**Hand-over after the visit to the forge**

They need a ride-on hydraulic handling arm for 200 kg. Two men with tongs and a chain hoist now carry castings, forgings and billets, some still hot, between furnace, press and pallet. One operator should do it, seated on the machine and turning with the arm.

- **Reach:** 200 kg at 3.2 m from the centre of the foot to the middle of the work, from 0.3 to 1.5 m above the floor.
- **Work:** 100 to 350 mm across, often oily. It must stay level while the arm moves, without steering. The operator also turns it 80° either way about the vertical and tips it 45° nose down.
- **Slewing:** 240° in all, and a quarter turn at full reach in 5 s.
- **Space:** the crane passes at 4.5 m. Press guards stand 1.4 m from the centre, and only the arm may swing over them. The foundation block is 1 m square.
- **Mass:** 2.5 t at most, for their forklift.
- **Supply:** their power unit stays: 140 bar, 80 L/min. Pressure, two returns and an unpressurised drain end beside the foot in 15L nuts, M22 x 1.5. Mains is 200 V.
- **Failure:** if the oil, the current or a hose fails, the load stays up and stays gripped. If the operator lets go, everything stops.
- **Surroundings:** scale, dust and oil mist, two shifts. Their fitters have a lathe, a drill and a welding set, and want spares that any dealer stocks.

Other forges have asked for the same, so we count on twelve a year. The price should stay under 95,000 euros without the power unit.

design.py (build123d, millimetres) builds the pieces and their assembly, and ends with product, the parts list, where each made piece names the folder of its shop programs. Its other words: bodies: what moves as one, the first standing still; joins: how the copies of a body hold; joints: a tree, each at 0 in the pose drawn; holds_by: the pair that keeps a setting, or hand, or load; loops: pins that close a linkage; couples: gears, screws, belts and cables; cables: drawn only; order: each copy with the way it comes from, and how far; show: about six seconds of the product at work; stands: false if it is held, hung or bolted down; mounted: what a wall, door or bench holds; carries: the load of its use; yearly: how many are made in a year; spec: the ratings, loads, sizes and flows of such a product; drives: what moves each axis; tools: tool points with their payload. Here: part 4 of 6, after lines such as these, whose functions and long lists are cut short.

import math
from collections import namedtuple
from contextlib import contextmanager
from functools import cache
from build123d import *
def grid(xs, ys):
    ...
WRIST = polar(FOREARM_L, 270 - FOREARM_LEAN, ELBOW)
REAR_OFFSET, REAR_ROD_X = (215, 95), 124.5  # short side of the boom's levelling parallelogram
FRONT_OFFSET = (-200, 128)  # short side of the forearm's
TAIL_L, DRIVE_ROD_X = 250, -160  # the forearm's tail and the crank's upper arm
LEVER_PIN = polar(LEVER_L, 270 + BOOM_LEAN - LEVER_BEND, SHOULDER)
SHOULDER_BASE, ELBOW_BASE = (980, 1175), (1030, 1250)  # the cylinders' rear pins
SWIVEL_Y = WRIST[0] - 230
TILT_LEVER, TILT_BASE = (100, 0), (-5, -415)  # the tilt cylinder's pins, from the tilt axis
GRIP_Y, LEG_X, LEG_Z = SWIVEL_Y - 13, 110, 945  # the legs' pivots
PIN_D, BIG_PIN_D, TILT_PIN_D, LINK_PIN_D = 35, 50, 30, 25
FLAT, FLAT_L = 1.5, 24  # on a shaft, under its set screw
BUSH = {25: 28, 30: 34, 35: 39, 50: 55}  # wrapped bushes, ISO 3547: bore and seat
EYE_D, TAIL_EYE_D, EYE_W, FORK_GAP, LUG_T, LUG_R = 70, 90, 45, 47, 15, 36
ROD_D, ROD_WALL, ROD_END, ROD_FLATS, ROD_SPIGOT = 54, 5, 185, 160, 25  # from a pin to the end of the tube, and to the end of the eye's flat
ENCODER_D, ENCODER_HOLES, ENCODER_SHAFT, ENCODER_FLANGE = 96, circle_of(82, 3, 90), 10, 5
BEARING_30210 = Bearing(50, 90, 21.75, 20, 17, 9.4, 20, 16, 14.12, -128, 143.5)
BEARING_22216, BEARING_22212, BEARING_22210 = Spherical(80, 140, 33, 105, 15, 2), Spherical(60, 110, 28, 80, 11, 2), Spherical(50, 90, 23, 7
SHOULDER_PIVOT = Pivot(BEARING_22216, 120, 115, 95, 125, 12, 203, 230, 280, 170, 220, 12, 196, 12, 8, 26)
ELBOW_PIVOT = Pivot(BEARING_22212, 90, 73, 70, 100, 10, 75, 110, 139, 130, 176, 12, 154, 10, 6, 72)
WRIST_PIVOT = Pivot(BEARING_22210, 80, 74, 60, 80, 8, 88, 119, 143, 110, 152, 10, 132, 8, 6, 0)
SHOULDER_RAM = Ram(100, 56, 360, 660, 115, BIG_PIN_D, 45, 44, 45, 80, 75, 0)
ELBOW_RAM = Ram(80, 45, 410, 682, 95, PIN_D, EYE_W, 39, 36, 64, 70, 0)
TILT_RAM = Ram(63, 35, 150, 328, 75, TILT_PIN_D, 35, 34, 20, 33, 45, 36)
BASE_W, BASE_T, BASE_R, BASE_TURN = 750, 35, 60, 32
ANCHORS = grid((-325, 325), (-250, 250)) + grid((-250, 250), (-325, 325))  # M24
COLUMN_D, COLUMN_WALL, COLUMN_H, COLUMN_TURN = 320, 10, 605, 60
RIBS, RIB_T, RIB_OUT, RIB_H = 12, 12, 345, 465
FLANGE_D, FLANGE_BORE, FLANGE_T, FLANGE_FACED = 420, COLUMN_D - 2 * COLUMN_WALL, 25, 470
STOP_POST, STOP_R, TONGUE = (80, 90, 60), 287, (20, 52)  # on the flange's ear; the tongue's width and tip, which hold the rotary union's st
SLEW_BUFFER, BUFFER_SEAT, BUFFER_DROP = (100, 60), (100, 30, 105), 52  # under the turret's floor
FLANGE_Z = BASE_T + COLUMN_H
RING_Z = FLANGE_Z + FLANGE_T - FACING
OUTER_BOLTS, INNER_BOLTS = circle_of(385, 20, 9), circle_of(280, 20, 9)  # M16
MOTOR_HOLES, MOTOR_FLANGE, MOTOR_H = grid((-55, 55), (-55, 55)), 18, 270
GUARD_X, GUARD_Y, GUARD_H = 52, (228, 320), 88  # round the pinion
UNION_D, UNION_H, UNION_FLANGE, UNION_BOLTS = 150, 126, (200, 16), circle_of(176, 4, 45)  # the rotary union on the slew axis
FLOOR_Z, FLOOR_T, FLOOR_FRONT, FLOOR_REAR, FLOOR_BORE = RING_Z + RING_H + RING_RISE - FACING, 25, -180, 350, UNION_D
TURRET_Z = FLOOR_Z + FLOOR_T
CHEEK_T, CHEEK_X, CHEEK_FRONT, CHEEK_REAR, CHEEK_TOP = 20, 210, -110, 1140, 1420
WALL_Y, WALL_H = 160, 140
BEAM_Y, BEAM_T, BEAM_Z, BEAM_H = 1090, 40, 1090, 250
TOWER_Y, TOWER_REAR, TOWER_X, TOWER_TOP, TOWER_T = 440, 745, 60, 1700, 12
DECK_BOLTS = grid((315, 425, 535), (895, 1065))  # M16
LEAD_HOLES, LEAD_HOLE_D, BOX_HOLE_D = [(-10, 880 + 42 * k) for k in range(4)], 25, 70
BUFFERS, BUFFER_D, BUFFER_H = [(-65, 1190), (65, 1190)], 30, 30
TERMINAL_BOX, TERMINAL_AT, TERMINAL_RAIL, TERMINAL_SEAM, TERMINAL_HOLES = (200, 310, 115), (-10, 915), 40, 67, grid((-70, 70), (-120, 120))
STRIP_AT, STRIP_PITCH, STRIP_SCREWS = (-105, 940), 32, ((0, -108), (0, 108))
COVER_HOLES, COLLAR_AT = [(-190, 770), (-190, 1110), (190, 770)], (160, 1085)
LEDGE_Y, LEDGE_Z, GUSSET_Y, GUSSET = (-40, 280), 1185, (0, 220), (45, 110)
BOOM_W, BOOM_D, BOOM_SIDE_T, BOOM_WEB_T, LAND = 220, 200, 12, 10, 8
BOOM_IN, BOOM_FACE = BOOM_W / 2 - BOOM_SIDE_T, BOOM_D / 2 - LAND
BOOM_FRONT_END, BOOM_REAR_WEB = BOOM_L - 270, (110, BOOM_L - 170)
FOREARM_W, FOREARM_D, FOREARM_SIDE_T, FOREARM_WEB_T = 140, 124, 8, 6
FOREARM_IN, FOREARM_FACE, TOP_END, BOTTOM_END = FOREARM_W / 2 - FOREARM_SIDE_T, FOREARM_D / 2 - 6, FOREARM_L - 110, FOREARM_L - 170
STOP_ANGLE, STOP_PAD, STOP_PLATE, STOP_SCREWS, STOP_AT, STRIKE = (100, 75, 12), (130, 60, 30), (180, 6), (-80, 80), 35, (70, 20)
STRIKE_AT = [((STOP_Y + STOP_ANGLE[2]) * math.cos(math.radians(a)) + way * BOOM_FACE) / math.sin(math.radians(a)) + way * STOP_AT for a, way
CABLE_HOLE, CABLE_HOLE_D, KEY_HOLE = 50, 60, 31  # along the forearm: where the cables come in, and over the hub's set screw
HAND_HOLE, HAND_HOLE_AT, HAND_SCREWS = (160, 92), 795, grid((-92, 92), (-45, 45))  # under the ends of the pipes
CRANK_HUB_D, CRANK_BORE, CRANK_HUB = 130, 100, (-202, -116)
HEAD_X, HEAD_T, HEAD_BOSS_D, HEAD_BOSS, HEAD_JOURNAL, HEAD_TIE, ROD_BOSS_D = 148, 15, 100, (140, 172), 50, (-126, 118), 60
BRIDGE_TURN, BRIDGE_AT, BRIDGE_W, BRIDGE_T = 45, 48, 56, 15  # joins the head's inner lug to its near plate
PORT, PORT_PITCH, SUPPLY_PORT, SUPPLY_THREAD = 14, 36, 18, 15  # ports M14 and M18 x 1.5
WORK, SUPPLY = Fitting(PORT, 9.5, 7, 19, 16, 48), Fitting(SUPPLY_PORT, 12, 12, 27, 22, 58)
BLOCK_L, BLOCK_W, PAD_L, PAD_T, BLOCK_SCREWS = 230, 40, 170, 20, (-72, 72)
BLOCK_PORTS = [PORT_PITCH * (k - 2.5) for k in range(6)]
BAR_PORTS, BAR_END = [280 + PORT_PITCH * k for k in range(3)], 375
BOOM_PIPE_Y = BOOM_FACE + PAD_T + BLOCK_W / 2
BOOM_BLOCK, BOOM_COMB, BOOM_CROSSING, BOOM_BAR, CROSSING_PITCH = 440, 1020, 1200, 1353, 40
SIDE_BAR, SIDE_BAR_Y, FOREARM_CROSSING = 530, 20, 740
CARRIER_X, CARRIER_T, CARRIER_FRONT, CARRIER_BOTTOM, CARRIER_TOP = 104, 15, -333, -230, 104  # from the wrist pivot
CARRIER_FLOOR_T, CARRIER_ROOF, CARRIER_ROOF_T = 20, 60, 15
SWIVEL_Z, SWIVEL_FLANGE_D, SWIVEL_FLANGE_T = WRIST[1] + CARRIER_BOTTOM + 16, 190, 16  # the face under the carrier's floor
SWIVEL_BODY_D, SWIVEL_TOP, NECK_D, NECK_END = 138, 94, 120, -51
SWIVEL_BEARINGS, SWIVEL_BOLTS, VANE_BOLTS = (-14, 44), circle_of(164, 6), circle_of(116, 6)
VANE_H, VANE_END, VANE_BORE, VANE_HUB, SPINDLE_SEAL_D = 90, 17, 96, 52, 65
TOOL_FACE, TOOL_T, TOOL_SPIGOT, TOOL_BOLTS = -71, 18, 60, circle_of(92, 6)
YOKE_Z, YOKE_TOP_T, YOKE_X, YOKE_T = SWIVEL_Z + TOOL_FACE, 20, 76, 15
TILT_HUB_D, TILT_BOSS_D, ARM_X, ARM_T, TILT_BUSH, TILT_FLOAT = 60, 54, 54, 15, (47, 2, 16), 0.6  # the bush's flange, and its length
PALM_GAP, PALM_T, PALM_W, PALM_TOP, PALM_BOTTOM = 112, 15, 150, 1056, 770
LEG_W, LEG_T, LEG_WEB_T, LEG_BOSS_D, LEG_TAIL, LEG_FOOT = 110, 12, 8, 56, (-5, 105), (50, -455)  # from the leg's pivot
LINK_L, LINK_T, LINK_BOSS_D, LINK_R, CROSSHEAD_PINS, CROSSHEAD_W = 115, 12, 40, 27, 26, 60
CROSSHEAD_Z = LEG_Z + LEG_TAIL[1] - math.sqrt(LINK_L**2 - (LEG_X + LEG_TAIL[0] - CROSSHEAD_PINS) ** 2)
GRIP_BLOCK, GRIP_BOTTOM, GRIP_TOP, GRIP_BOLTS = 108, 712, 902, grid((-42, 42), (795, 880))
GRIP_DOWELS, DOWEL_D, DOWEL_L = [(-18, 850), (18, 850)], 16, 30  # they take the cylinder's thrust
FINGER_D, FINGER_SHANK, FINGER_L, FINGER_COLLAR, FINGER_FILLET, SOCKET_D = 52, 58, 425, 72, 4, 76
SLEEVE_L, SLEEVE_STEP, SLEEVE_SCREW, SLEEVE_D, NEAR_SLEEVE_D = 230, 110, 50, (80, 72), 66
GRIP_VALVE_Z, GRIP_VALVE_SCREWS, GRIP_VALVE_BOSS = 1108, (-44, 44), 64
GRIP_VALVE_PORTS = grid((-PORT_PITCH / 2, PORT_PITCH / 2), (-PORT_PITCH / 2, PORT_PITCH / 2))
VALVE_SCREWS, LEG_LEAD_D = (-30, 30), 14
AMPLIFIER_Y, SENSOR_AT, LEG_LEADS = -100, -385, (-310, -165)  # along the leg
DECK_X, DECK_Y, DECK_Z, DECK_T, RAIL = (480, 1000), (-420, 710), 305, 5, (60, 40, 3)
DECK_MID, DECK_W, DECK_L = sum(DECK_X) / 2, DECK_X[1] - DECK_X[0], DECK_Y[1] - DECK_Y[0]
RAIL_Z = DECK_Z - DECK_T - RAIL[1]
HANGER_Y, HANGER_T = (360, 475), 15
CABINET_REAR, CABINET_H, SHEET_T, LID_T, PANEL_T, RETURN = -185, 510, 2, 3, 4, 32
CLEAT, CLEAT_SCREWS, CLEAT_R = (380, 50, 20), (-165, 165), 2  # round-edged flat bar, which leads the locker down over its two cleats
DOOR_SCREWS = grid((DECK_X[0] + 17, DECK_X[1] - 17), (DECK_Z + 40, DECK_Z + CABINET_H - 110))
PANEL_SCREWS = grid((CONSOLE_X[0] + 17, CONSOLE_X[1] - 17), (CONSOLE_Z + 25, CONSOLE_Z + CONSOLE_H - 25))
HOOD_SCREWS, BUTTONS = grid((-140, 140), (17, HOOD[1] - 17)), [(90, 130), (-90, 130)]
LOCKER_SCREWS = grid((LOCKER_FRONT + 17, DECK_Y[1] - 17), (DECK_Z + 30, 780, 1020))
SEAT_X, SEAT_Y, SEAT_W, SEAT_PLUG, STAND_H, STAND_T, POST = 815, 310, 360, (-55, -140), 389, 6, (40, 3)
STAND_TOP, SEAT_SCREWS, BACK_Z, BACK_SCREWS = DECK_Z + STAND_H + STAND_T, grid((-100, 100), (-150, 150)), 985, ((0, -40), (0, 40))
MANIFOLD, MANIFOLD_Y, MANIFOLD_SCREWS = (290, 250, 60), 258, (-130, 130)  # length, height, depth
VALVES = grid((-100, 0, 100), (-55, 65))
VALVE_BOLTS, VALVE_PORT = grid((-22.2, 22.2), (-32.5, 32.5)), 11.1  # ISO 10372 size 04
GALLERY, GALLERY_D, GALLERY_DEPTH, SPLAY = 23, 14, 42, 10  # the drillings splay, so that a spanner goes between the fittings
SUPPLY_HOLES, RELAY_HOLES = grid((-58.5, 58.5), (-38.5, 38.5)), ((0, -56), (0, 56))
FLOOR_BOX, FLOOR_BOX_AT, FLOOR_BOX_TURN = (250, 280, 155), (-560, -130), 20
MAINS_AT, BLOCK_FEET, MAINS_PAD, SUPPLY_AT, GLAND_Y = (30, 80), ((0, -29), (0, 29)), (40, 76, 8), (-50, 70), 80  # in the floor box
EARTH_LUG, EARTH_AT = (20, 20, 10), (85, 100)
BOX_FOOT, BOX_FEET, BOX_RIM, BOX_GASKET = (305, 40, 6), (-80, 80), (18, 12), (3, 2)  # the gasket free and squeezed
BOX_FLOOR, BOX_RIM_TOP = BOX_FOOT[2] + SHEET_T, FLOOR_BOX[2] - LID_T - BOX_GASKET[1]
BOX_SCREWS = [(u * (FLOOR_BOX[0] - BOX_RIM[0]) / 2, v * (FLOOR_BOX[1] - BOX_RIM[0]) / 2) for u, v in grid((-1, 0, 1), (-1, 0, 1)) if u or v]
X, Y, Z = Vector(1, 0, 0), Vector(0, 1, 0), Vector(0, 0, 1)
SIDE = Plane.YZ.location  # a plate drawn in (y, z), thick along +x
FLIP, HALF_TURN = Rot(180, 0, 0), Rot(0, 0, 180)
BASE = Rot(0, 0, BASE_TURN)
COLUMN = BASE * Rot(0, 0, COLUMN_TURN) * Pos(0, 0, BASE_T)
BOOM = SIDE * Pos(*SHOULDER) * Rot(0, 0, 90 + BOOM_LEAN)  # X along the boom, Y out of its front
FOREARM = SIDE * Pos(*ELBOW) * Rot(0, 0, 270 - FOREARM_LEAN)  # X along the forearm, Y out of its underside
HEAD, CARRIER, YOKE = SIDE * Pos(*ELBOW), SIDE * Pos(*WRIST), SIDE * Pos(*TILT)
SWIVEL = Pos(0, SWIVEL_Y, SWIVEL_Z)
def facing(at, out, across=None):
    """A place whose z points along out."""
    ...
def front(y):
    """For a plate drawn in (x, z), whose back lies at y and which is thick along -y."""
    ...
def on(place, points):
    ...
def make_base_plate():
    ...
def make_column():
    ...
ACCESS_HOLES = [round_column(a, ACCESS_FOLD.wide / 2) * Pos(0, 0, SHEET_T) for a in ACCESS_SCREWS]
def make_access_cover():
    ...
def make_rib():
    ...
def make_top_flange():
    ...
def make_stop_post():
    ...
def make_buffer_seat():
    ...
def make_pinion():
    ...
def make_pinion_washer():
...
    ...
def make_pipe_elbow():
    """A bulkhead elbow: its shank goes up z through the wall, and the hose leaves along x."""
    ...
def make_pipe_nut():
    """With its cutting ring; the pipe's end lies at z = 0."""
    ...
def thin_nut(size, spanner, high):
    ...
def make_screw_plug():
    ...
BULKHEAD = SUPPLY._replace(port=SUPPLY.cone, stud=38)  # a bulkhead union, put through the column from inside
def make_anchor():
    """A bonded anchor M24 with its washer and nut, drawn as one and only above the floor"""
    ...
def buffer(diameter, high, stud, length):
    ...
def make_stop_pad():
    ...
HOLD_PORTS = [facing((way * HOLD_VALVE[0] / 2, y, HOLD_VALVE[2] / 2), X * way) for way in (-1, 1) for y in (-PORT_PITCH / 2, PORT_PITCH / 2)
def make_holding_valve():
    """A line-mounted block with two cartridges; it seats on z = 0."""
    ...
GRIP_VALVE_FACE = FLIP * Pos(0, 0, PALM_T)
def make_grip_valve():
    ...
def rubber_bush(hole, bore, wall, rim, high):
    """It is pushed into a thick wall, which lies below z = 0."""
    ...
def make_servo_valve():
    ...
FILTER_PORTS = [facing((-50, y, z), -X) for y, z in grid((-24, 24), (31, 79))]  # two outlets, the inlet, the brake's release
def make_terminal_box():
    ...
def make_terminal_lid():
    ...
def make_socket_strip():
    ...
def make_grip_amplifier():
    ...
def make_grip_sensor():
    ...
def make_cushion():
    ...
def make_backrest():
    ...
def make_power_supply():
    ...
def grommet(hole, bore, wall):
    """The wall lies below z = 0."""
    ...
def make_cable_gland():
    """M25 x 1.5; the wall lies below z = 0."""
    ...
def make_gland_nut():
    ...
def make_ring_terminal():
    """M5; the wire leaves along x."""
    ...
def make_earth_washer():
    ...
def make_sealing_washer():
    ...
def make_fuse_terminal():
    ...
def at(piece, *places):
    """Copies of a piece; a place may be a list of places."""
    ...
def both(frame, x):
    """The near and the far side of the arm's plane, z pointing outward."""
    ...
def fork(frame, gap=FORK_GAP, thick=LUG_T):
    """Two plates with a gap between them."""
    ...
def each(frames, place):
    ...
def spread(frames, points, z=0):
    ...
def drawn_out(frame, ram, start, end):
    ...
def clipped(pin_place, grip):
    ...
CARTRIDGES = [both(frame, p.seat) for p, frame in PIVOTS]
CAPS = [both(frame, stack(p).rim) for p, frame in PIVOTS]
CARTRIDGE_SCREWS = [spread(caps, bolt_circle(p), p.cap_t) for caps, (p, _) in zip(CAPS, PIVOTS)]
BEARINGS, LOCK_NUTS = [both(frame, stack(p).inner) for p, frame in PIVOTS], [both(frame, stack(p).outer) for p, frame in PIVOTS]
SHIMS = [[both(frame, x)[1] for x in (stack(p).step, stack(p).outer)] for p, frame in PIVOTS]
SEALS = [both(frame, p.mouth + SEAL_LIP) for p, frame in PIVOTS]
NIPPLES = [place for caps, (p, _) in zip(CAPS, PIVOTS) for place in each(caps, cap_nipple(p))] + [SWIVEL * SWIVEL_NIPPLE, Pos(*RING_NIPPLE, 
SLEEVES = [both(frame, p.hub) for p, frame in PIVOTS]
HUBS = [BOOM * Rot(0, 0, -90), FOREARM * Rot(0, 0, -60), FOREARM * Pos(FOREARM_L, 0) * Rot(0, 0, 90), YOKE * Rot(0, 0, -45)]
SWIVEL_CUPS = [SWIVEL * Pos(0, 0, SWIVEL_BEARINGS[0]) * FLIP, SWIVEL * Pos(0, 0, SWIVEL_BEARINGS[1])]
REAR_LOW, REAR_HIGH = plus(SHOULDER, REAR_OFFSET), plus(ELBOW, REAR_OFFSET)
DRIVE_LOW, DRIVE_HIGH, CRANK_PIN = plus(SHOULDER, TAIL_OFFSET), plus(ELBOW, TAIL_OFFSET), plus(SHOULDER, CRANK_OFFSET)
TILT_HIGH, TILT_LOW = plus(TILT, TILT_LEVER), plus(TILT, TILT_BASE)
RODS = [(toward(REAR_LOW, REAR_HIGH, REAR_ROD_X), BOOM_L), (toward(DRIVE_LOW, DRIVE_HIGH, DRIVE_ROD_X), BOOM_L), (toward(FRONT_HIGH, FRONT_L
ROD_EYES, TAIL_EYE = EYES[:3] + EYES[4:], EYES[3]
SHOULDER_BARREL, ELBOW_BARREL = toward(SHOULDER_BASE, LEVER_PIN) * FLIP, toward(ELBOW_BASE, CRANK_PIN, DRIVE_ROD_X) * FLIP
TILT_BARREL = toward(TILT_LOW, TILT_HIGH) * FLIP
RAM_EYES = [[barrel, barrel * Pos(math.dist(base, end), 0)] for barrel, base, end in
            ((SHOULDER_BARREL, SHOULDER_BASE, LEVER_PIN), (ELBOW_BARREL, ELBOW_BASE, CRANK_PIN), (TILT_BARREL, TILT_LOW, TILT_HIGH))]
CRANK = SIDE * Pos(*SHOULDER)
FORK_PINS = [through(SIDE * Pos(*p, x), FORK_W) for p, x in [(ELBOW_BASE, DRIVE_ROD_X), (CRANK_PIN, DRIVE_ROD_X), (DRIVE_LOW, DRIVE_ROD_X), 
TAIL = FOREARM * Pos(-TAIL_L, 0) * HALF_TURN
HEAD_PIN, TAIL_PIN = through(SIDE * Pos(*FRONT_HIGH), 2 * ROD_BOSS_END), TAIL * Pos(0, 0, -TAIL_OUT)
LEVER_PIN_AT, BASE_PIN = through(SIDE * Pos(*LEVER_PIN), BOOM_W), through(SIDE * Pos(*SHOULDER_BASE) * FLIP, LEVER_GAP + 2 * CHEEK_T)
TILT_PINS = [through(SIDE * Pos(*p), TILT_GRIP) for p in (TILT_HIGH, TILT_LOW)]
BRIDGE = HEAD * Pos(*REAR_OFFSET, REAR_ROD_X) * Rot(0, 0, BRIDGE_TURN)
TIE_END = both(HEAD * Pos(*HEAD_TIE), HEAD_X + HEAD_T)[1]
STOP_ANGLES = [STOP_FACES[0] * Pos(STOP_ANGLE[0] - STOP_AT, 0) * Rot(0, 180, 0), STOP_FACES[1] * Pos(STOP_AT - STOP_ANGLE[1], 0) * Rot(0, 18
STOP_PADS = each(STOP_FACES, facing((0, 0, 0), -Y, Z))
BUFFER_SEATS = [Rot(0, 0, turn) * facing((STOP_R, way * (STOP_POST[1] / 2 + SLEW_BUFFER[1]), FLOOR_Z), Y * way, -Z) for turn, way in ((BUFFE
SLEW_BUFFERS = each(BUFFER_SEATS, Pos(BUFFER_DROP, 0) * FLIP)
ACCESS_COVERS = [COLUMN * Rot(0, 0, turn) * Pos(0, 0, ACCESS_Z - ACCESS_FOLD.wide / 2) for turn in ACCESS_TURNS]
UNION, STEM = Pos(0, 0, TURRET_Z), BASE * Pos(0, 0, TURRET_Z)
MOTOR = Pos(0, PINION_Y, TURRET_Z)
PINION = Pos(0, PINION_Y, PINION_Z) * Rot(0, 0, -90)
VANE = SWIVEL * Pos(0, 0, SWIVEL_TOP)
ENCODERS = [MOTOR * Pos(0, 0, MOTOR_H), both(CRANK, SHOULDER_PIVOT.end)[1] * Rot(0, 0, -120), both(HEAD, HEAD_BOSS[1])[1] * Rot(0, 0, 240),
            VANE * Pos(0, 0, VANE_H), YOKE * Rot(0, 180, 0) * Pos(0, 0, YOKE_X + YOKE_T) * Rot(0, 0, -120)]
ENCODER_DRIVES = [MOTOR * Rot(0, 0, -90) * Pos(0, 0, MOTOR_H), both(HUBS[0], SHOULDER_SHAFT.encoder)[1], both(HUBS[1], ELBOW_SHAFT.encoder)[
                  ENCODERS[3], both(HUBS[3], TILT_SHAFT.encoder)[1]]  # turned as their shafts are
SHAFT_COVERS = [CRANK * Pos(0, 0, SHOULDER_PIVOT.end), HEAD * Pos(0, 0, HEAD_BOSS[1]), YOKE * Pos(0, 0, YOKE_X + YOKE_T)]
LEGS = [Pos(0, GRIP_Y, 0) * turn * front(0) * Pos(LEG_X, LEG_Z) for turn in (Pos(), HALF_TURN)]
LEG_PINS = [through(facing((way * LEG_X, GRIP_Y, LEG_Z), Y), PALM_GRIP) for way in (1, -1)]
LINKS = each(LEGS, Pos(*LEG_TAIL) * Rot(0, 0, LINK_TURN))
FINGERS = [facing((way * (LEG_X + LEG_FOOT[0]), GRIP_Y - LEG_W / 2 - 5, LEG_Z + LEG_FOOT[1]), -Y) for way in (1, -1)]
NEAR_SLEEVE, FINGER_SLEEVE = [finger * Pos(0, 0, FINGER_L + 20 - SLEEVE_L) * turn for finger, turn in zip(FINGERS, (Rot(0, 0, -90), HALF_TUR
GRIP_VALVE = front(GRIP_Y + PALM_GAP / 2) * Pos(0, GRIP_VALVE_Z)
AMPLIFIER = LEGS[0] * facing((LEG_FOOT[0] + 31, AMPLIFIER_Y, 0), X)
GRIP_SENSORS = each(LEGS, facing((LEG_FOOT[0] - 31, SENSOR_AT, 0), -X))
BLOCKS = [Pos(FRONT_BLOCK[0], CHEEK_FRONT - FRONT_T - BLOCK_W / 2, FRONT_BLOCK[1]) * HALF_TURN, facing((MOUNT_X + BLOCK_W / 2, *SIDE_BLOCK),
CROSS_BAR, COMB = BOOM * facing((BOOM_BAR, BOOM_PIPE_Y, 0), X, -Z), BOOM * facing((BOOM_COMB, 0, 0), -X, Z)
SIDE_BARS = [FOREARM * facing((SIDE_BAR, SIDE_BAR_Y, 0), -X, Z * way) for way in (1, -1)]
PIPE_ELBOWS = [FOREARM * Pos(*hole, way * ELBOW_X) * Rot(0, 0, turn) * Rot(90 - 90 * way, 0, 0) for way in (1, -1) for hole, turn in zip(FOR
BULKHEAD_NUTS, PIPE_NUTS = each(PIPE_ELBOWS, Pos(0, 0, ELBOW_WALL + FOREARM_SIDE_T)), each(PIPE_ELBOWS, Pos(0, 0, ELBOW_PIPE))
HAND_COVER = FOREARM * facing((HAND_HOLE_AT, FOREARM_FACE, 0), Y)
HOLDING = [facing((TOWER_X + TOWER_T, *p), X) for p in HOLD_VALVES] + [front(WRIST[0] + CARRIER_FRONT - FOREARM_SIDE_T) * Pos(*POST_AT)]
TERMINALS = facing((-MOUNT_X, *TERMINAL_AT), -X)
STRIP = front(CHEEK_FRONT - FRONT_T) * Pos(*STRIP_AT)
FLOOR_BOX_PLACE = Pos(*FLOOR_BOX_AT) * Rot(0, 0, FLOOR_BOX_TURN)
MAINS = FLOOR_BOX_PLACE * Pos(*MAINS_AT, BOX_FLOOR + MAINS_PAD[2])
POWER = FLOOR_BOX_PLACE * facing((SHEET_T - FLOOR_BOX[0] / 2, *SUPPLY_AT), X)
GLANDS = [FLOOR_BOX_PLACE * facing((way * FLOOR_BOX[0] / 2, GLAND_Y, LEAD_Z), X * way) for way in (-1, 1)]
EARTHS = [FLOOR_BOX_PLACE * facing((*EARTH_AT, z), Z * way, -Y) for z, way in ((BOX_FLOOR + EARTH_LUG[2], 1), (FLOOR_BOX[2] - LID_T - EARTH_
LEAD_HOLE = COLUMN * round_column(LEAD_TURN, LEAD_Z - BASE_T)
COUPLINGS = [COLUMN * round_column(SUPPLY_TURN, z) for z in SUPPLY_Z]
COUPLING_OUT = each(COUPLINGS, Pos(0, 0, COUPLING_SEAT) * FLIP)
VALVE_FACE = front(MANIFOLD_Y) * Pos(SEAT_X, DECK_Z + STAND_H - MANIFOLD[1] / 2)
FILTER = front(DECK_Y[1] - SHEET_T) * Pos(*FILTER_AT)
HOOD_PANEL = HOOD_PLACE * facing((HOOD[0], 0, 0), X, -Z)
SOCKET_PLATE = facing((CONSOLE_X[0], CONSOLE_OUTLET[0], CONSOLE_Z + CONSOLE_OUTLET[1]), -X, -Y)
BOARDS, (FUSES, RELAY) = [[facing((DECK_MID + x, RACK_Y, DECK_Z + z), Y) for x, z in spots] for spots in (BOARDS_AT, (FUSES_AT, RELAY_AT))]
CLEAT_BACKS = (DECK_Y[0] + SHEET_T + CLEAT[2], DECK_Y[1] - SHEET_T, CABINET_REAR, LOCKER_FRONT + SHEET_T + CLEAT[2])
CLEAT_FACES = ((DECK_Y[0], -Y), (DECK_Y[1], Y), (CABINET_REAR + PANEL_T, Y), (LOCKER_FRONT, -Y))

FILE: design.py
# clinch nuts stand inside the sheets; each set with the sheet that takes it
CLINCH_NUTS = [(each(spread([face], screws, -SHEET_T), FLIP), sheet) for face, screws, sheet in (
    (SIDE * Pos(0, 0, DECK_X[1]), LOCKER_SCREWS[:3], "Locker front-1"), (SIDE * Pos(0, 0, DECK_X[1]), LOCKER_SCREWS[3:], "Locker back-1"),
    (facing((0, CABINET_REAR, 0), Y), [(x, -z) for x, z in DOOR_SCREWS], "Cabinet-1"), (facing((0, CABINET_REAR, 0), Y), [(x, -z) for x, z in PANEL_SCREWS], "Console-1"),
    (HOOD_PANEL, HOOD_SCREWS, "Hood shell-1"), (SOCKET_PLATE, SOCKET_SCREWS, "Console-1"))]

# hose ports, each with its z pointing out
BLOCK_OUT = [spread([block], [(x, 0) for x in BLOCK_PORTS], BLOCK_W / 2) for block in BLOCKS]
BAR_OUT = spread([CROSS_BAR], [(way * x, 0) for way in (-1, 1) for x in BAR_PORTS], BLOCK_W / 2)
SIDE_OUT = spread(SIDE_BARS, [(x, 0) for x in BAR_PORTS], BLOCK_W / 2)
WORK_OUT = [VALVE_FACE * facing((*p, -MANIFOLD[2]), -Z) for p in WORK_PORTS]
GALLERY_IN, GALLERY_PLUGS = [[VALVE_FACE * facing((way * MANIFOLD[0] / 2, z, -GALLERY_DEPTH), X * way) for z in GALLERIES] for way in (-1, 1)]
HOLD_OUT = [[valve * port for port in HOLD_PORTS] for valve in HOLDING]
RAM_OUT = [[barrel * port for port in ram_ports(ram)] for barrel, ram in [(SHOULDER_BARREL, SHOULDER_RAM), (ELBOW_BARREL, ELBOW_RAM), (TILT_BARREL, TILT_RAM)]]
MOTOR_OUT, VANE_OUT, FILTER_OUT = [MOTOR * p for p in MOTOR_PORTS], [VANE * p for p in VANE_PORTS], [FILTER * p for p in FILTER_PORTS]
GRIP_OUT, GRIP_VALVE_OUT = [Pos(0, GRIP_Y, 0) * p for p in GRIP_PORTS], on(GRIP_VALVE * GRIP_VALVE_FACE, GRIP_VALVE_PORTS)
STEM_OUT, UNION_TOP = [STEM * p for p in UNION_IN], [UNION * p for p in UNION_OUT]
PIPE_UNIONS = [port * Pos(0, 0, -BLOCK_W) * FLIP for port in sum(BLOCK_OUT, []) + BAR_OUT + SIDE_OUT]
BENT_OUT = each(BLOCK_OUT[0] + BLOCK_OUT[1], Rot(0, 0, 90)) + [port * turn for ports in RAM_OUT[:2] for port, turn in zip(ports, (Pos(), HALF_TURN))]
SUPPLY_PORTS = GALLERY_IN + FILTER_OUT[:3] + STEM_OUT + UNION_TOP[:1] + UNION_TOP[2:]
ADAPTERS = {"Line fitting": sum(BLOCK_OUT, []) + BAR_OUT + SIDE_OUT, "Valve fitting": sum(HOLD_OUT, []) + GRIP_VALVE_OUT,
            "Drive fitting": sum(RAM_OUT, []) + MOTOR_OUT + VANE_OUT + GRIP_OUT + UNION_TOP[1:2], "Manifold fitting": WORK_OUT + FILTER_OUT[3:], "Supply fitting": SUPPLY_PORTS}
HOSE_ENDS = {"Hose end": BLOCK_OUT[2] + BAR_OUT + SIDE_OUT + HOLD_OUT[0] + HOLD_OUT[1] + GRIP_VALVE_OUT[::2] + RAM_OUT[2] + MOTOR_OUT[:2] + WORK_OUT, "Bent hose end": BENT_OUT,
             "Small hose end": HOLD_OUT[2] + VANE_OUT + GRIP_VALVE_OUT[1::2] + GRIP_OUT + MOTOR_OUT[2:] + UNION_TOP[1:2] + FILTER_OUT[3:], "Supply hose end": SUPPLY_PORTS + COUPLING_OUT}
SERVO_VALVES = on(VALVE_FACE, VALVES)  # slew, shoulder, swivel, elbow, tilt, grip


def set_screws(places, groove, length):
    return [place * facing((d / 2 + length, 0, 0), X) for place, d in zip(places, groove)]


if __name__ == "__main__":
    fitting, servo_valve = adapter(WORK), make_servo_valve()
    assembly = Compound(children=[
        BASE * make_base_plate(),  # Base plate-1
        *at(make_anchor(), on(BASE * Pos(0, 0, BASE_T), ANCHORS)),  # Anchor
        COLUMN * make_column(),  # Column-1
        *at(make_access_cover(), ACCESS_COVERS),  # Access cover
        *at(cap_screw(5, 10), [cover * hole for cover in ACCESS_COVERS for hole in ACCESS_HOLES]),  # Access cover screw
        *at(make_rib(), [BASE * Rot(0, 0, 360 * k / RIBS) * front(RIB_T / 2) * Pos(COLUMN_D / 2, BASE_T) for k in range(RIBS)]),  # Rib
        BASE * Pos(0, 0, FLANGE_Z) * make_top_flange(),  # Top flange-1
        BASE * Pos(STOP_R - STOP_POST[0] / 2, 0, FLANGE_Z + FLANGE_T) * make_stop_post(),  # Stop post-1
        *at(adapter(BULKHEAD), COUPLING_OUT),  # Supply coupling
        *at(thin_nut(BULKHEAD.port, 30, 8), COUPLINGS),  # Coupling nut
        *at(make_floor_box_foot(), [FLOOR_BOX_PLACE * Pos(x, 5 - FLOOR_BOX[1] / 2) * Rot(0, 0, 90) for x in BOX_FEET]),  # Floor box foot
        FLOOR_BOX_PLACE * front(BOX_TUB.wide / 2) * make_floor_box_tub(),  # Floor box tub-1
        *at(make_floor_box_end(), fork(FLOOR_BOX_PLACE * front(0), BOX_TUB.wide, SHEET_T)),  # Floor box end
        FLOOR_BOX_PLACE * Pos(0, 0, BOX_WALL_TOP) * make_floor_box_rim(),  # Floor box rim-1
        FLOOR_BOX_PLACE * Pos(0, 0, BOX_RIM_TOP) * make_floor_box_gasket(),  # Floor box gasket-1
        FLOOR_BOX_PLACE * Pos(0, 0, FLOOR_BOX[2] - LID_T) * make_floor_box_lid(),  # Floor box lid-1
        *at(cap_screw(5, 10), spread([FLOOR_BOX_PLACE], BOX_SCREWS, FLOOR_BOX[2])),  # Floor box screw
        MAINS * Pos(-MAINS_PAD[0] / 2, 0, -MAINS_PAD[2]) * make_terminal_pad(),  # Terminal pad-1
        MAINS * make_fuse_terminal(),  # Mains terminal-1
        *at(cap_screw(4, 12), spread([MAINS, FUSES], BLOCK_FEET, 6)),  # Fuse terminal screw
        POWER * make_power_supply(),  # Power supply-1
        *at(make_sealing_washer(), spread([POWER * FLIP], SUPPLY_HOLES, SHEET_T)),  # Sealing washer
        *at(cap_screw(3, 5), spread([POWER * FLIP], SUPPLY_HOLES, SHEET_T + 1)),  # Power supply screw
        *at(make_earth_lug(), each(EARTHS, Pos(7 - EARTH_LUG[0], 0, -EARTH_LUG[2]))),  # Earth lug
        *at(make_ring_terminal(), EARTHS),  # Ring terminal
        *at(make_earth_washer(), each(EARTHS, Pos(0, 0, 0.8))),  # Earth washer
        *at(cap_screw(5, 8), each(EARTHS, Pos(0, 0, 1.4))),  # Earth screw
        *at(make_cable_gland(), GLANDS),  # Cable gland
        *at(make_gland_nut(), each(GLANDS, Pos(0, 0, -SHEET_T) * FLIP)),  # Gland nut
        *at(rubber_bush(LEAD_HOLE_D, 17, CHEEK_T, 32, 3), LEAD_HOLE, on(SIDE * Pos(0, 0, MOUNT_X), LEAD_HOLES)),  # Lead bush
        BASE * Pos(0, 0, RING_Z) * make_ring_gear(),  # Ring gear-1
        Pos(0, 0, RING_Z) * make_ring_race(),  # Ring race-1
        *at(cap_screw(16, 45), on(BASE * Pos(0, 0, FLANGE_Z) * FLIP, OUTER_BOLTS)),  # Ring gear bolt
        *at(cap_screw(16, 60), on(Pos(0, 0, RING_Z + 28) * FLIP, INNER_BOLTS)),  # Ring race bolt
        MOTOR * make_slew_motor(),  # Slew motor-1
        MOTOR * Rot(0, 0, -90) * make_slew_motor_shaft(),  # Slew motor shaft-1
        *at(cap_screw(12, 40), spread([MOTOR], MOTOR_HOLES, MOTOR_FLANGE)),  # Motor screw
        PINION * make_pinion(),  # Pinion-1
        PINION * FLIP * make_pinion_washer(),  # Pinion washer-1
        PINION * FLIP * Pos(0, 0, 6) * cap_screw(10, 25),  # Pinion screw-1
        UNION * make_union_housing(),  # Union housing-1
        STEM * make_union_stem(),  # Union stem-1
        *at(cap_screw(10, 35), spread([UNION], UNION_BOLTS, UNION_FLANGE[1])),  # Union screw
        *at(make_grease_nipple(), NIPPLES),  # Grease nipple

        Pos(0, 0, FLOOR_Z) * make_turret_floor(),  # Turret floor-1
        Pos(0, 0, FLOOR_Z - GUARD_H) * make_pinion_guard(),  # Pinion guard-1
        Pos(0, 0, FLOOR_Z - GUARD_H - LID_T) * make_guard_floor(),  # Guard floor-1
        *at(make_buffer_seat(), BUFFER_SEATS),  # Buffer seat
        *at(buffer(*SLEW_BUFFER, 12, 25), SLEW_BUFFERS),  # Slew buffer
        SIDE * Pos(0, 0, CHEEK_X) * make_near_cheek(),  # Near cheek-1
        SIDE * Pos(0, 0, -MOUNT_X) * make_far_cheek(),  # Far cheek-1
        front(CHEEK_FRONT) * make_front_plate(),  # Front plate-1
        facing((0, WALL_Y, TURRET_Z), Y, Z) * make_cross_wall(),  # Cross wall-1
        front(BEAM_Y + BEAM_T) * Pos(0, BEAM_Z) * make_rear_beam(),  # Rear beam-1
        *at(make_shoulder_lug(), fork(SIDE * Pos(*SHOULDER_BASE), LEVER_GAP, CHEEK_T)),  # Shoulder lug
        *at(make_elbow_lug(), fork(SIDE * Pos(*ELBOW_BASE, DRIVE_ROD_X))),  # Elbow lug
        Pos(0, 0, ROOF_Z) * make_turret_roof(),  # Turret roof-1
        facing(((CHEEK_X + TOWER_X) / 2, TOWER_Y, ROOF_Z + TOWER_T), Y, Z) * make_tower_front(),  # Tower front-1
        SIDE * Pos(0, 0, TOWER_X) * make_tower_wall(),  # Tower wall-1
        facing(((CHEEK_X + TOWER_X) / 2, TOWER_Y, TOWER_TOP), Z, Y) * make_tower_cap(),  # Tower cap-1
        *at(make_tower_lug(), fork(SIDE * Pos(*REAR_LOW, REAR_ROD_X))),  # Tower lug
        facing((MOUNT_X + GUSSET[0] / 2, LEDGE_Y[0], LEDGE_Z), Z, Y) * make_ledge(),  # Ledge-1
        *at(make_gusset(), [front(y + BOOM_WEB_T) * Pos(MOUNT_X, LEDGE_Z + TOWER_T) for y in GUSSET_Y]),  # Gusset
        Pos(0, 0, ROOF_Z + TOWER_T) * make_hatch_cover(),  # Hatch cover-1
        *at(cap_screw(6, 12), on(Pos(0, 0, ROOF_Z + TOWER_T + SHEET_T), COVER_HOLES)),  # Hatch screw
        Pos(*COLLAR_AT, ROOF_Z + TOWER_T) * rubber_bush(64, 54, TOWER_T, 78, 40),  # Hose collar-1
        SIDE * Pos(*TERMINAL_AT, -CHEEK_X) * rubber_bush(BOX_HOLE_D, 60, CHEEK_T, 78, 3),  # Box bush-1
        *at(buffer(BUFFER_D, BUFFER_H, 8, 10), [facing((x, CHEEK_FRONT, z), Y) for x, z in BUFFERS]),  # Buffer
        TERMINALS * make_terminal_box(),  # Terminal box-1

        *at(cap_screw(6, 12), spread([TERMINALS], TERMINAL_HOLES, 2), spread([STRIP], STRIP_SCREWS, 5)),  # Terminal screw
        TERMINALS * Pos(0, 0, TERMINAL_BOX[2] - 2) * make_terminal_lid(),  # Terminal lid-1
        *at(cap_screw(5, 10), [TERMINALS * Pos(way * (TERMINAL_BOX[0] / 2 - 9), 0, TERMINAL_BOX[2]) for way in (-1, 1)]),  # Terminal lid screw
        STRIP * make_socket_strip(),  # Socket strip-1

        *at(make_boom_side(), fork(BOOM, 2 * BOOM_IN, BOOM_SIDE_T)),  # Boom side
        BOOM * Pos(0, 0, -BOOM_IN) * make_boom_front(),  # Boom front-1
        BOOM * facing((BOOM_REAR_WEB[0], -BOOM_FACE, 0), Y) * make_boom_back(),  # Boom back-1
        HUBS[0] * make_boom_hub(),  # Boom hub-1
        *at(make_lever_boss(), both(SIDE * Pos(*LEVER_PIN), LEVER_GAP / 2)),  # Lever boss
        *at(make_block_pad(), [BOOM * facing((x, BOOM_FACE, -PAD_L / 2), Y, Z) for x in (BOOM_BLOCK, BOOM_BAR)]),  # Block pad
        COMB * make_pipe_comb(),  # Pipe comb-1
        COMB * facing((-BLOCK_L / 2, COMB_TOP, BOOM_WEB_T / 2), Y) * make_pipe_strap(),  # Pipe strap-1
        *at(cap_screw(5, 12), [COMB * hole * Pos(0, 0, PANEL_T) for hole in COMB_HOLES]),  # Strap screw
        *at(make_stop_angle(), STOP_ANGLES),  # Stop angle
        *at(make_stop_pad(), STOP_PADS),  # Stop pad
        *at(cap_screw(8, 16), spread(STOP_PADS, [(x, 0) for x in STOP_SCREWS], STOP_PLATE[1])),  # Stop pad screw
        CRANK * Pos(0, 0, CRANK_HUB[0]) * make_crank_hub(),  # Crank hub-1
        *at(make_crank_plate(), fork(CRANK * Pos(0, 0, DRIVE_ROD_X))),  # Crank plate
        *at(bush(SHOULDER_PIVOT.sleeve_d, CRANK_BORE, 40), CRANK * Pos(0, 0, CRANK_HUB[0] + 1), CRANK * Pos(0, 0, CRANK_HUB[1] - 41)),  # Crank bush
        HUBS[0] * make_shoulder_shaft(),  # Shoulder shaft-1
        *at(make_shoulder_sleeve(), SLEEVES[0]),  # Shoulder sleeve
        *at(make_shoulder_cartridge(), CARTRIDGES[0]),  # Shoulder cartridge
        *at(make_shoulder_shim(), SHIMS[0]),  # Shoulder shim
        *at(bearing_outer(BEARING_22216), BEARINGS[0]),  # Shoulder outer ring
        *at(bearing_inner(BEARING_22216), BEARINGS[0]),  # Shoulder inner ring
        *at(lock_nut(BEARING_22216), LOCK_NUTS[0]),  # Shoulder nut
        *at(make_shoulder_cap(), CAPS[0]),  # Shoulder cap
        *at(lip_seal(SHOULDER_PIVOT.sleeve_d, SHOULDER_PIVOT.seal_d, SHOULDER_PIVOT.seal), SEALS[0]),  # Shoulder seal
        *at(cap_screw(12, 55), CARTRIDGE_SCREWS[0]),  # Shoulder screw
        *at(set_screw(20), set_screws(HUBS[:1], [BEARING_22216.bore - 2 * FLAT], 20)),  # Shoulder set screw
        SHOULDER_BARREL * ram_barrel(SHOULDER_RAM),  # Shoulder cylinder-1
        drawn_out(SHOULDER_BARREL, SHOULDER_RAM, SHOULDER_BASE, LEVER_PIN) * ram_rod(SHOULDER_RAM),  # Shoulder piston rod-1
        ELBOW_BARREL * ram_barrel(ELBOW_RAM),  # Elbow cylinder-1
        drawn_out(ELBOW_BARREL, ELBOW_RAM, ELBOW_BASE, CRANK_PIN) * ram_rod(ELBOW_RAM),  # Elbow piston rod-1

        *at(make_forearm_side(), fork(FOREARM, 2 * FOREARM_IN, FOREARM_SIDE_T)),  # Forearm side
        FOREARM * facing((0, -FOREARM_FACE, 0), Y) * make_forearm_top(),  # Forearm top-1
        FOREARM * facing((0, FOREARM_FACE - FOREARM_WEB_T, 0), Y) * make_forearm_bottom(),  # Forearm bottom-1
        *at(make_strike_plate(), [FOREARM * facing((along, FOREARM_FACE, -FOREARM_IN), Y, Z) for along in STRIKE_AT]),  # Strike plate
        HAND_COVER * make_forearm_cover(),  # Forearm cover-1
        *at(cap_screw(5, 8), spread([HAND_COVER], HAND_SCREWS, SHEET_T)),  # Forearm cover screw
        FOREARM * facing((CABLE_HOLE, FOREARM_FACE, 0), Y) * grommet(CABLE_HOLE_D, 52, FOREARM_WEB_T),  # Forearm grommet-1
        HUBS[1] * make_elbow_hub(),  # Elbow hub-1
        HUBS[2] * make_wrist_hub(),  # Wrist hub-1
        TAIL * Pos(0, 0, TAIL_BOSS[0]) * make_tail_boss(),  # Tail boss-1
        HUBS[1] * make_elbow_shaft(),  # Elbow shaft-1
        *at(make_elbow_sleeve(), SLEEVES[1]),  # Elbow sleeve
        *at(make_elbow_cartridge(), CARTRIDGES[1]),  # Elbow cartridge
        *at(make_elbow_shim(), SHIMS[1]),  # Elbow shim
        *at(bearing_outer(BEARING_22212), BEARINGS[1]),  # Elbow outer ring
        *at(bearing_inner(BEARING_22212), BEARINGS[1]),  # Elbow inner ring
        *at(lock_nut(BEARING_22212), LOCK_NUTS[1]),  # Elbow nut
        *at(make_elbow_cap(), CAPS[1]),  # Elbow cap
        *at(lip_seal(ELBOW_PIVOT.sleeve_d, ELBOW_PIVOT.seal_d, ELBOW_PIVOT.seal), SEALS[1]),  # Elbow seal
        *at(lip_seal(HEAD_JOURNAL, ELBOW_PIVOT.centre_hole, 8), each(both(HEAD, ELBOW_PIVOT.end), FLIP)),  # Elbow outer seal
        *at(cap_screw(10, 35), CARTRIDGE_SCREWS[1]),  # Elbow screw
        *at(set_screw(16), set_screws(HUBS[1:3], [BEARING_22212.bore - 2 * FLAT, BEARING_22210.bore - 2 * FLAT], 16)),  # Hub set screw
        *at(set_screw(25), set_screws([TAIL], [BIG_PIN_D - 2 * FLAT], 25)),  # Tail set screw
        HEAD * Pos(0, 0, HEAD_X) * make_near_head_plate(),  # Near head plate-1
        HEAD * Pos(0, 0, -HEAD_X - HEAD_T) * make_far_head_plate(),  # Far head plate-1
        *at(make_head_boss(), both(HEAD, HEAD_BOSS[0])),  # Head boss
        *at(bush(HEAD_JOURNAL, BUSH[HEAD_JOURNAL], 30), both(HEAD, HEAD_BOSS[0] + 1)),  # Head bush
        *at(make_rod_boss(), both(HEAD * Pos(*FRONT_OFFSET), FORK_GAP / 2)),  # Rod boss
        HEAD * Pos(*HEAD_TIE, -HEAD_X) * make_head_tie(),  # Head tie-1
        TIE_END * make_tie_washer(),  # Tie washer-1
        TIE_END * Pos(0, 0, 8) * cap_screw(16, 35),  # Tie screw-1
        BRIDGE * facing((BRIDGE_AT, 0, -FORK_GAP / 2), X, Z) * make_head_bridge(),  # Head bridge-1
        fork(BRIDGE)[1] * make_head_lug(),  # Head lug-1

        *at(make_boom_rod(), [frame * facing((ROD_END, 0, 0), X) for frame, _ in RODS[:2]]),  # Boom rod
        RODS[2][0] * facing((ROD_END, 0, 0), X) * make_forearm_rod(),  # Forearm rod-1
        *at(make_rod_eye(), each(ROD_EYES, facing((0, 0, 0), X, Z))),  # Rod eye
        TAIL_EYE * facing((0, 0, 0), X, Z) * make_tail_eye(),  # Tail eye-1
        *at(bush(PIN_D, BUSH[PIN_D], 40), each(ROD_EYES + RAM_EYES[1], Pos(0, 0, -20)), [place for leg in LEGS for place in both(leg, PALM_GAP / 2 - 41)]),  # Pin bush
        *at(bush(BIG_PIN_D, BUSH[BIG_PIN_D], 40), each(RAM_EYES[0] + [TAIL_EYE], Pos(0, 0, -20))),  # Large bush
        *at(bush(TILT_PIN_D, BUSH[TILT_PIN_D], 30), each(RAM_EYES[2], Pos(0, 0, -15))),  # Small bush
        *at(make_fork_pin(), FORK_PINS),  # Fork pin
        HEAD_PIN * make_head_pin(),  # Head pin-1
        TAIL_PIN * make_tail_pin(),  # Tail pin-1
        LEVER_PIN_AT * make_lever_pin(),  # Lever pin-1
        BASE_PIN * make_base_pin(),  # Base pin-1
        *at(make_tilt_cylinder_pin(), TILT_PINS),  # Tilt cylinder pin
        *at(make_leg_pin(), LEG_PINS),  # Leg pin
        *at(circlip(PIN_D), [clipped(p, FORK_W) for p in FORK_PINS], clipped(HEAD_PIN, 2 * ROD_BOSS_END), [clipped(p, PALM_GRIP) for p in LEG_PINS]),  # Circlip
        *at(circlip(BIG_PIN_D), clipped(LEVER_PIN_AT, BOOM_W), clipped(BASE_PIN, LEVER_GAP + 2 * CHEEK_T), clipped(TAIL_PIN, TAIL_GRIP)),  # Large circlip
        *at(circlip(TILT_PIN_D), [clipped(p, TILT_GRIP) for p in TILT_PINS]),  # Small circlip

        *at(make_carrier_side(), fork(CARRIER, 2 * CARRIER_X, CARRIER_T)),  # Carrier side
        SWIVEL * make_carrier_floor(),  # Carrier floor-1
        CARRIER * facing((CARRIER_FRONT, CARRIER_ROOF, 0), Y) * make_carrier_roof(),  # Carrier roof-1
        *at(make_carrier_lug(), fork(CARRIER * Pos(*FRONT_OFFSET) * Rot(0, 0, -90))),  # Carrier lug
        front(WRIST[0] + CARRIER_FRONT) * make_valve_post(),  # Valve post-1
        HUBS[2] * make_wrist_shaft(),  # Wrist shaft-1
        *at(make_wrist_sleeve(), SLEEVES[2]),  # Wrist sleeve
        *at(make_wrist_cartridge(), CARTRIDGES[2]),  # Wrist cartridge
        *at(make_wrist_shim(), SHIMS[2]),  # Wrist shim
        *at(bearing_outer(BEARING_22210), BEARINGS[2]),  # Wrist outer ring
        *at(bearing_inner(BEARING_22210), BEARINGS[2]),  # Wrist inner ring
        *at(lock_nut(BEARING_22210), LOCK_NUTS[2]),  # Wrist nut
        *at(make_wrist_cap(), CAPS[2]),  # Wrist cap
        *at(lip_seal(WRIST_PIVOT.sleeve_d, WRIST_PIVOT.seal_d, WRIST_PIVOT.seal), SEALS[2]),  # Wrist seal
        *at(cap_screw(8, 35), CARTRIDGE_SCREWS[2]),  # Wrist screw
        *at(bearing_cup(BEARING_30210), SWIVEL_CUPS),  # Swivel bearing cup
        *at(bearing_cone(BEARING_30210), SWIVEL_CUPS),  # Swivel bearing cone
        SWIVEL * Pos(0, 0, NECK_END + 1) * lip_seal(SPINDLE_SEAL_D, BEARING_30210.od, 10),  # Swivel seal-1
        SWIVEL * make_swivel_housing(),  # Swivel housing-1
        *at(cap_screw(10, 35), spread([SWIVEL * FLIP], SWIVEL_BOLTS, SWIVEL_FLANGE_T)),  # Swivel screw
        SWIVEL * make_spindle(),  # Spindle-1
        SWIVEL * Pos(0, 0, NUT_Z) * lock_nut(BEARING_22210),  # Spindle nut-1
        VANE * make_vane_housing(),  # Vane housing-1
        VANE * make_vane_rotor(),  # Vane rotor-1
        *at(cap_screw(8, 110), spread([VANE], VANE_BOLTS, VANE_H)),  # Vane screw
        Pos(0, SWIVEL_Y, YOKE_Z - YOKE_TOP_T) * make_yoke_top(),  # Yoke top-1
        *at(make_yoke_cheek(), fork(YOKE, 2 * YOKE_X, YOKE_T)),  # Yoke cheek
        *at(cap_screw(12, 35), spread([Pos(0, SWIVEL_Y, YOKE_Z) * FLIP], TOOL_BOLTS, YOKE_TOP_T)),  # Yoke screw
        *at(make_tilt_boss(), both(YOKE * Pos(*TILT_LEVER), TILT_GAP / 2), both(YOKE * Pos(*TILT_BASE), TILT_GAP / 2)),  # Tilt boss
        *at(make_tilt_bush(), both(YOKE, YOKE_X)),  # Tilt bush
        HUBS[3] * make_tilt_shaft(),  # Tilt shaft-1
        HUBS[3] * make_tilt_hub(),  # Tilt hub-1
        *at(set_screw(12), set_screws([HUBS[3], FINGER_SLEEVE * Pos(0, 0, SLEEVE_SCREW)], [PIN_D - 2 * FLAT, FINGER_D], 12)),  # Short set screw
        *at(set_screw(8, 8), set_screws([NEAR_SLEEVE * Pos(0, 0, SLEEVE_SCREW)], [FINGER_D], 8)),  # Sleeve set screw
        TILT_BARREL * ram_barrel(TILT_RAM),  # Tilt cylinder-1
        drawn_out(TILT_BARREL, TILT_RAM, TILT_LOW, TILT_HIGH) * ram_rod(TILT_RAM),  # Tilt piston rod-1

        *at(make_tilt_arm(), fork(YOKE, 2 * ARM_X, ARM_T)),  # Tilt arm
        front(PALM_BACK) * make_rear_palm(),  # Rear palm-1
        front(GRIP_Y - PALM_GAP / 2) * make_front_palm(),  # Front palm-1
        Pos(0, GRIP_Y, 0) * make_grip_barrel(),  # Grip cylinder-1
        Pos(0, GRIP_Y, 0) * make_grip_rod(),  # Grip piston rod-1
        *at(cap_screw(10, 30), [facing((x, GRIP_Y + way * PALM_GRIP / 2, z), Y * way) for way in (1, -1) for x, z in GRIP_BOLTS]),  # Palm screw
        *at(make_dowel(), [facing((x, GRIP_Y + way * (PALM_GAP - DOWEL_L) / 2, z), Y * way) for way in (1, -1) for x, z in GRIP_DOWELS]),  # Palm dowel
        front(GRIP_Y + CROSSHEAD_W / 2) * Pos(0, CROSSHEAD_Z) * make_crosshead(),  # Crosshead-1
        *at(make_grip_link(), [place for link in LINKS for place in fork(link, CROSSHEAD_W + 1, LINK_T)]),  # Grip link
        *at(make_link_boss(), each(LINKS, Pos(0, 0, -LINK_W / 2))),  # Link boss
        *at(bush(LINK_PIN_D, BUSH[LINK_PIN_D], 25), [place for x, wide in ((0, LINK_W), (LINK_L, CROSSHEAD_W)) for link in LINKS for place in both(link * Pos(x, 0), wide / 2 - 26)]),  # Link bush
        *at(make_link_pin(), each(LINKS, Pos(0, 0, -LEG_W / 2)), each(LINKS, Pos(LINK_L, 0, -LEG_W / 2))),  # Link pin
        *at(make_leg_cheek(), [place for leg in LEGS for place in fork(leg, LEG_W - 2 * LEG_T, LEG_T)]),  # Leg cheek
        *at(make_leg_web(), [leg * facing((LEG_FOOT[0] + dx, LEG_WEB[0], 0), X) for leg in LEGS for dx in (-31, 31 - LEG_WEB_T)]),  # Leg web
        *at(make_leg_boss(), each(LEGS, Pos(0, 0, 0.3 - PALM_GAP / 2))),  # Leg boss
        *at(make_finger_socket(), each(FINGERS, Pos(0, 0, -LEG_W - 10))),  # Finger socket
        *at(make_finger(), FINGERS),  # Finger
        *at(make_finger_washer(), each(FINGERS, FLIP * Pos(0, 0, LEG_W + 10))),  # Finger washer
        *at(cap_screw(16, 35), each(FINGERS, FLIP * Pos(0, 0, LEG_W + 18))),  # Finger screw
        FINGER_SLEEVE * make_finger_sleeve(),  # Finger sleeve-1
        NEAR_SLEEVE * make_near_finger_sleeve(),  # Near finger sleeve-1
        GRIP_VALVE * make_grip_valve(),  # Grip valve-1
        *at(cap_screw(8, 25), spread([GRIP_VALVE * FLIP], [(x, 0) for x in GRIP_VALVE_SCREWS], PALM_T)),  # Grip valve screw
        AMPLIFIER * make_grip_amplifier(),  # Grip amplifier-1
        *at(cap_screw(5, 40), spread([AMPLIFIER], [(-25, 0), (25, 0)], 35)),  # Amplifier screw
        *at(grommet(LEG_LEAD_D, 10, LEG_WEB_T), [leg * facing((LEG_FOOT[0] + 31, along, 0), X) for leg in LEGS for along in LEG_LEADS]),  # Leg grommet
        *at(make_grip_sensor(), GRIP_SENSORS),  # Grip sensor

        *at(make_encoder(), ENCODERS),  # Encoder
        *at(make_encoder_shaft(), ENCODER_DRIVES),  # Encoder shaft
        *at(make_encoder_coupling(), ENCODER_DRIVES),  # Encoder coupling
        *at(make_shaft_cover(), SHAFT_COVERS),  # Shaft cover
        *at(cap_screw(5, 12), spread(ENCODERS + SHAFT_COVERS, ENCODER_HOLES, ENCODER_FLANGE)),  # Encoder screw
        *at(make_hose_block(), BLOCKS),  # Hose block
        CROSS_BAR * make_cross_bar(),  # Cross bar-1
        *at(make_side_bar(), SIDE_BARS),  # Side bar
        *at(cap_screw(8, 55), [block * facing((x, BLOCK_W / 2, 0), Y) for block in BLOCKS + [CROSS_BAR] for x in BLOCK_SCREWS]),  # Block screw
        Pos() * make_turret_pipe(0),  # Turret pipe A-1
        Pos() * make_turret_pipe(1),  # Turret pipe B-1
        Pos() * make_turret_pipe(2),  # Turret pipe C-1
        Pos() * make_turret_pipe(3),  # Turret pipe D-1
        Pos() * make_turret_pipe(4),  # Turret pipe E-1
        Pos() * make_turret_pipe(5),  # Turret pipe F-1
        *at(make_boom_pipe(0), both(BOOM * Pos(0, BOOM_PIPE_Y), 0)),  # Boom pipe A
        *at(make_boom_pipe(1), both(BOOM * Pos(0, BOOM_PIPE_Y), 0)),  # Boom pipe B
        *at(make_boom_pipe(2), both(BOOM * Pos(0, BOOM_PIPE_Y), 0)),  # Boom pipe C
        *at(make_forearm_pipe(0), both(FOREARM * Pos(0, SIDE_BAR_Y), 0)),  # Forearm pipe A
        *at(make_forearm_pipe(1), both(FOREARM * Pos(0, SIDE_BAR_Y), 0)),  # Forearm pipe B
        *at(make_forearm_pipe(2), both(FOREARM * Pos(0, SIDE_BAR_Y), 0)),  # Forearm pipe C
        *at(make_pipe_elbow(), PIPE_ELBOWS),  # Pipe elbow
        *at(thin_nut(SUPPLY_PORT, 24, 6), BULKHEAD_NUTS),  # Bulkhead nut
        *at(make_pipe_nut(), PIPE_NUTS),  # Pipe nut
        *at(make_pipe_union(), PIPE_UNIONS),  # Pipe union
        *at(make_holding_valve(), HOLDING),  # Holding valve
        *at(cap_screw(8, 20), [valve * FLIP * Pos(x, 0, wall) for valve, wall in zip(HOLDING, (TOWER_T, TOWER_T, FOREARM_SIDE_T)) for x in VALVE_SCREWS]),  # Holding valve screw
        *at(fitting, ADAPTERS["Line fitting"]),  # Line fitting
        *at(fitting, ADAPTERS["Valve fitting"]),  # Valve fitting
        *at(fitting, ADAPTERS["Drive fitting"]),  # Drive fitting
        *at(fitting, ADAPTERS["Manifold fitting"]),  # Manifold fitting
        *at(adapter(SUPPLY), ADAPTERS["Supply fitting"]),  # Supply fitting
        *at(hose_end(WORK, 20), HOSE_ENDS["Hose end"]),  # Hose end
        *at(hose_end(WORK, 16), HOSE_ENDS["Small hose end"]),  # Small hose end
        *at(make_bent_hose_end(), HOSE_ENDS["Bent hose end"]),  # Bent hose end
        *at(hose_end(SUPPLY, 25), HOSE_ENDS["Supply hose end"]),  # Supply hose end

        SIDE * Pos(0, 0, MOUNT_X) * make_deck_mount(),  # Deck mount-1
        *at(cap_screw(16, 35), on(SIDE * Pos(0, 0, MOUNT_X + HANGER_T), DECK_BOLTS)),  # Deck bolt
        *at(make_hanger(), [front(y + HANGER_T) for y in HANGER_Y]),  # Hanger
        *at(make_side_rail(), [Pos(DECK_MID, sum(DECK_Y) / 2, RAIL_Z + RAIL[1] / 2) * Rot(0, 0, turn) * Pos(-DECK_L / 2, (RAIL[0] - DECK_W) / 2) for turn in (90, 270)]),  # Side rail
        *at(make_end_rail(), [Pos(DECK_MID, sum(DECK_Y) / 2, RAIL_Z + RAIL[1] / 2) * Rot(0, 0, turn) * Pos(-DECK_W / 2, (RAIL[0] - DECK_L) / 2) for turn in (0, 180)]),  # End rail
        Pos(0, 0, DECK_Z - DECK_T) * make_deck_plate(),  # Deck plate-1
        *at(grommet(CABLE_HOLE_D, 52, DECK_T), on(Pos(0, 0, DECK_Z), FLOOR_HOLES)),  # Deck grommet
        *at(make_cleat(), [front(y) * Pos(DECK_MID - CLEAT[0] / 2, DECK_Z + CLEAT[1] / 2) for y in CLEAT_BACKS]),  # Cleat
        *at(cap_screw(8, 16), [facing((DECK_MID + x, y, DECK_Z + CLEAT_Z), way) for y, way in CLEAT_FACES for x in CLEAT_SCREWS]),  # Cleat screw
        *at(make_seat_post(), [Pos(SEAT_X + x, SEAT_Y + y, DECK_Z) * Rot(0, -90, 0) for x, y in grid((-150, 150), (-150, 150))]),  # Seat post
        Pos(SEAT_X, SEAT_Y, DECK_Z + STAND_H) * make_seat_plate(),  # Seat plate-1
        facing((SEAT_X, SEAT_Y + SEAT_W / 2, BACK_BAR[0]), Y, Z) * make_backrest_bar(),  # Backrest bar-1
        Pos(SEAT_X, SEAT_Y, STAND_TOP) * make_cushion(),  # Cushion-1
        front(SEAT_Y + SEAT_W / 2) * Pos(SEAT_X, BACK_Z) * make_backrest(),  # Backrest-1
        *at(cap_screw(8, 20), on(Pos(SEAT_X, SEAT_Y, DECK_Z + STAND_H) * FLIP, SEAT_SCREWS), on(facing((SEAT_X, SEAT_Y + SEAT_W / 2 + BOOM_WEB_T, BACK_Z), Y), BACK_SCREWS)),  # Seat screw
        VALVE_FACE * make_manifold(),  # Manifold-1
        *at(cap_screw(8, 20), [Pos(SEAT_X + x, MANIFOLD_Y + MANIFOLD[2] / 2, STAND_TOP) for x in MANIFOLD_SCREWS]),  # Manifold screw
        *at(make_screw_plug(), GALLERY_PLUGS),  # Gallery plug
        *at(servo_valve, SERVO_VALVES[1], SERVO_VALVES[3]),  # Servo valve
        SERVO_VALVES[0] * servo_valve,  # Slew servo valve-1
        SERVO_VALVES[2] * servo_valve,  # Swivel servo valve-1
        *at(servo_valve, SERVO_VALVES[4:]),  # Gripper servo valve
        *at(cap_screw(8, 40), spread(SERVO_VALVES, VALVE_BOLTS, 30)),  # Servo valve screw
        Pos(0, 0, DECK_Z) * Rot(0, 0, -90) * make_locker_back(),  # Locker back-1
        Pos(0, 0, DECK_Z) * Rot(0, 0, -90) * make_locker_front(),  # Locker front-1
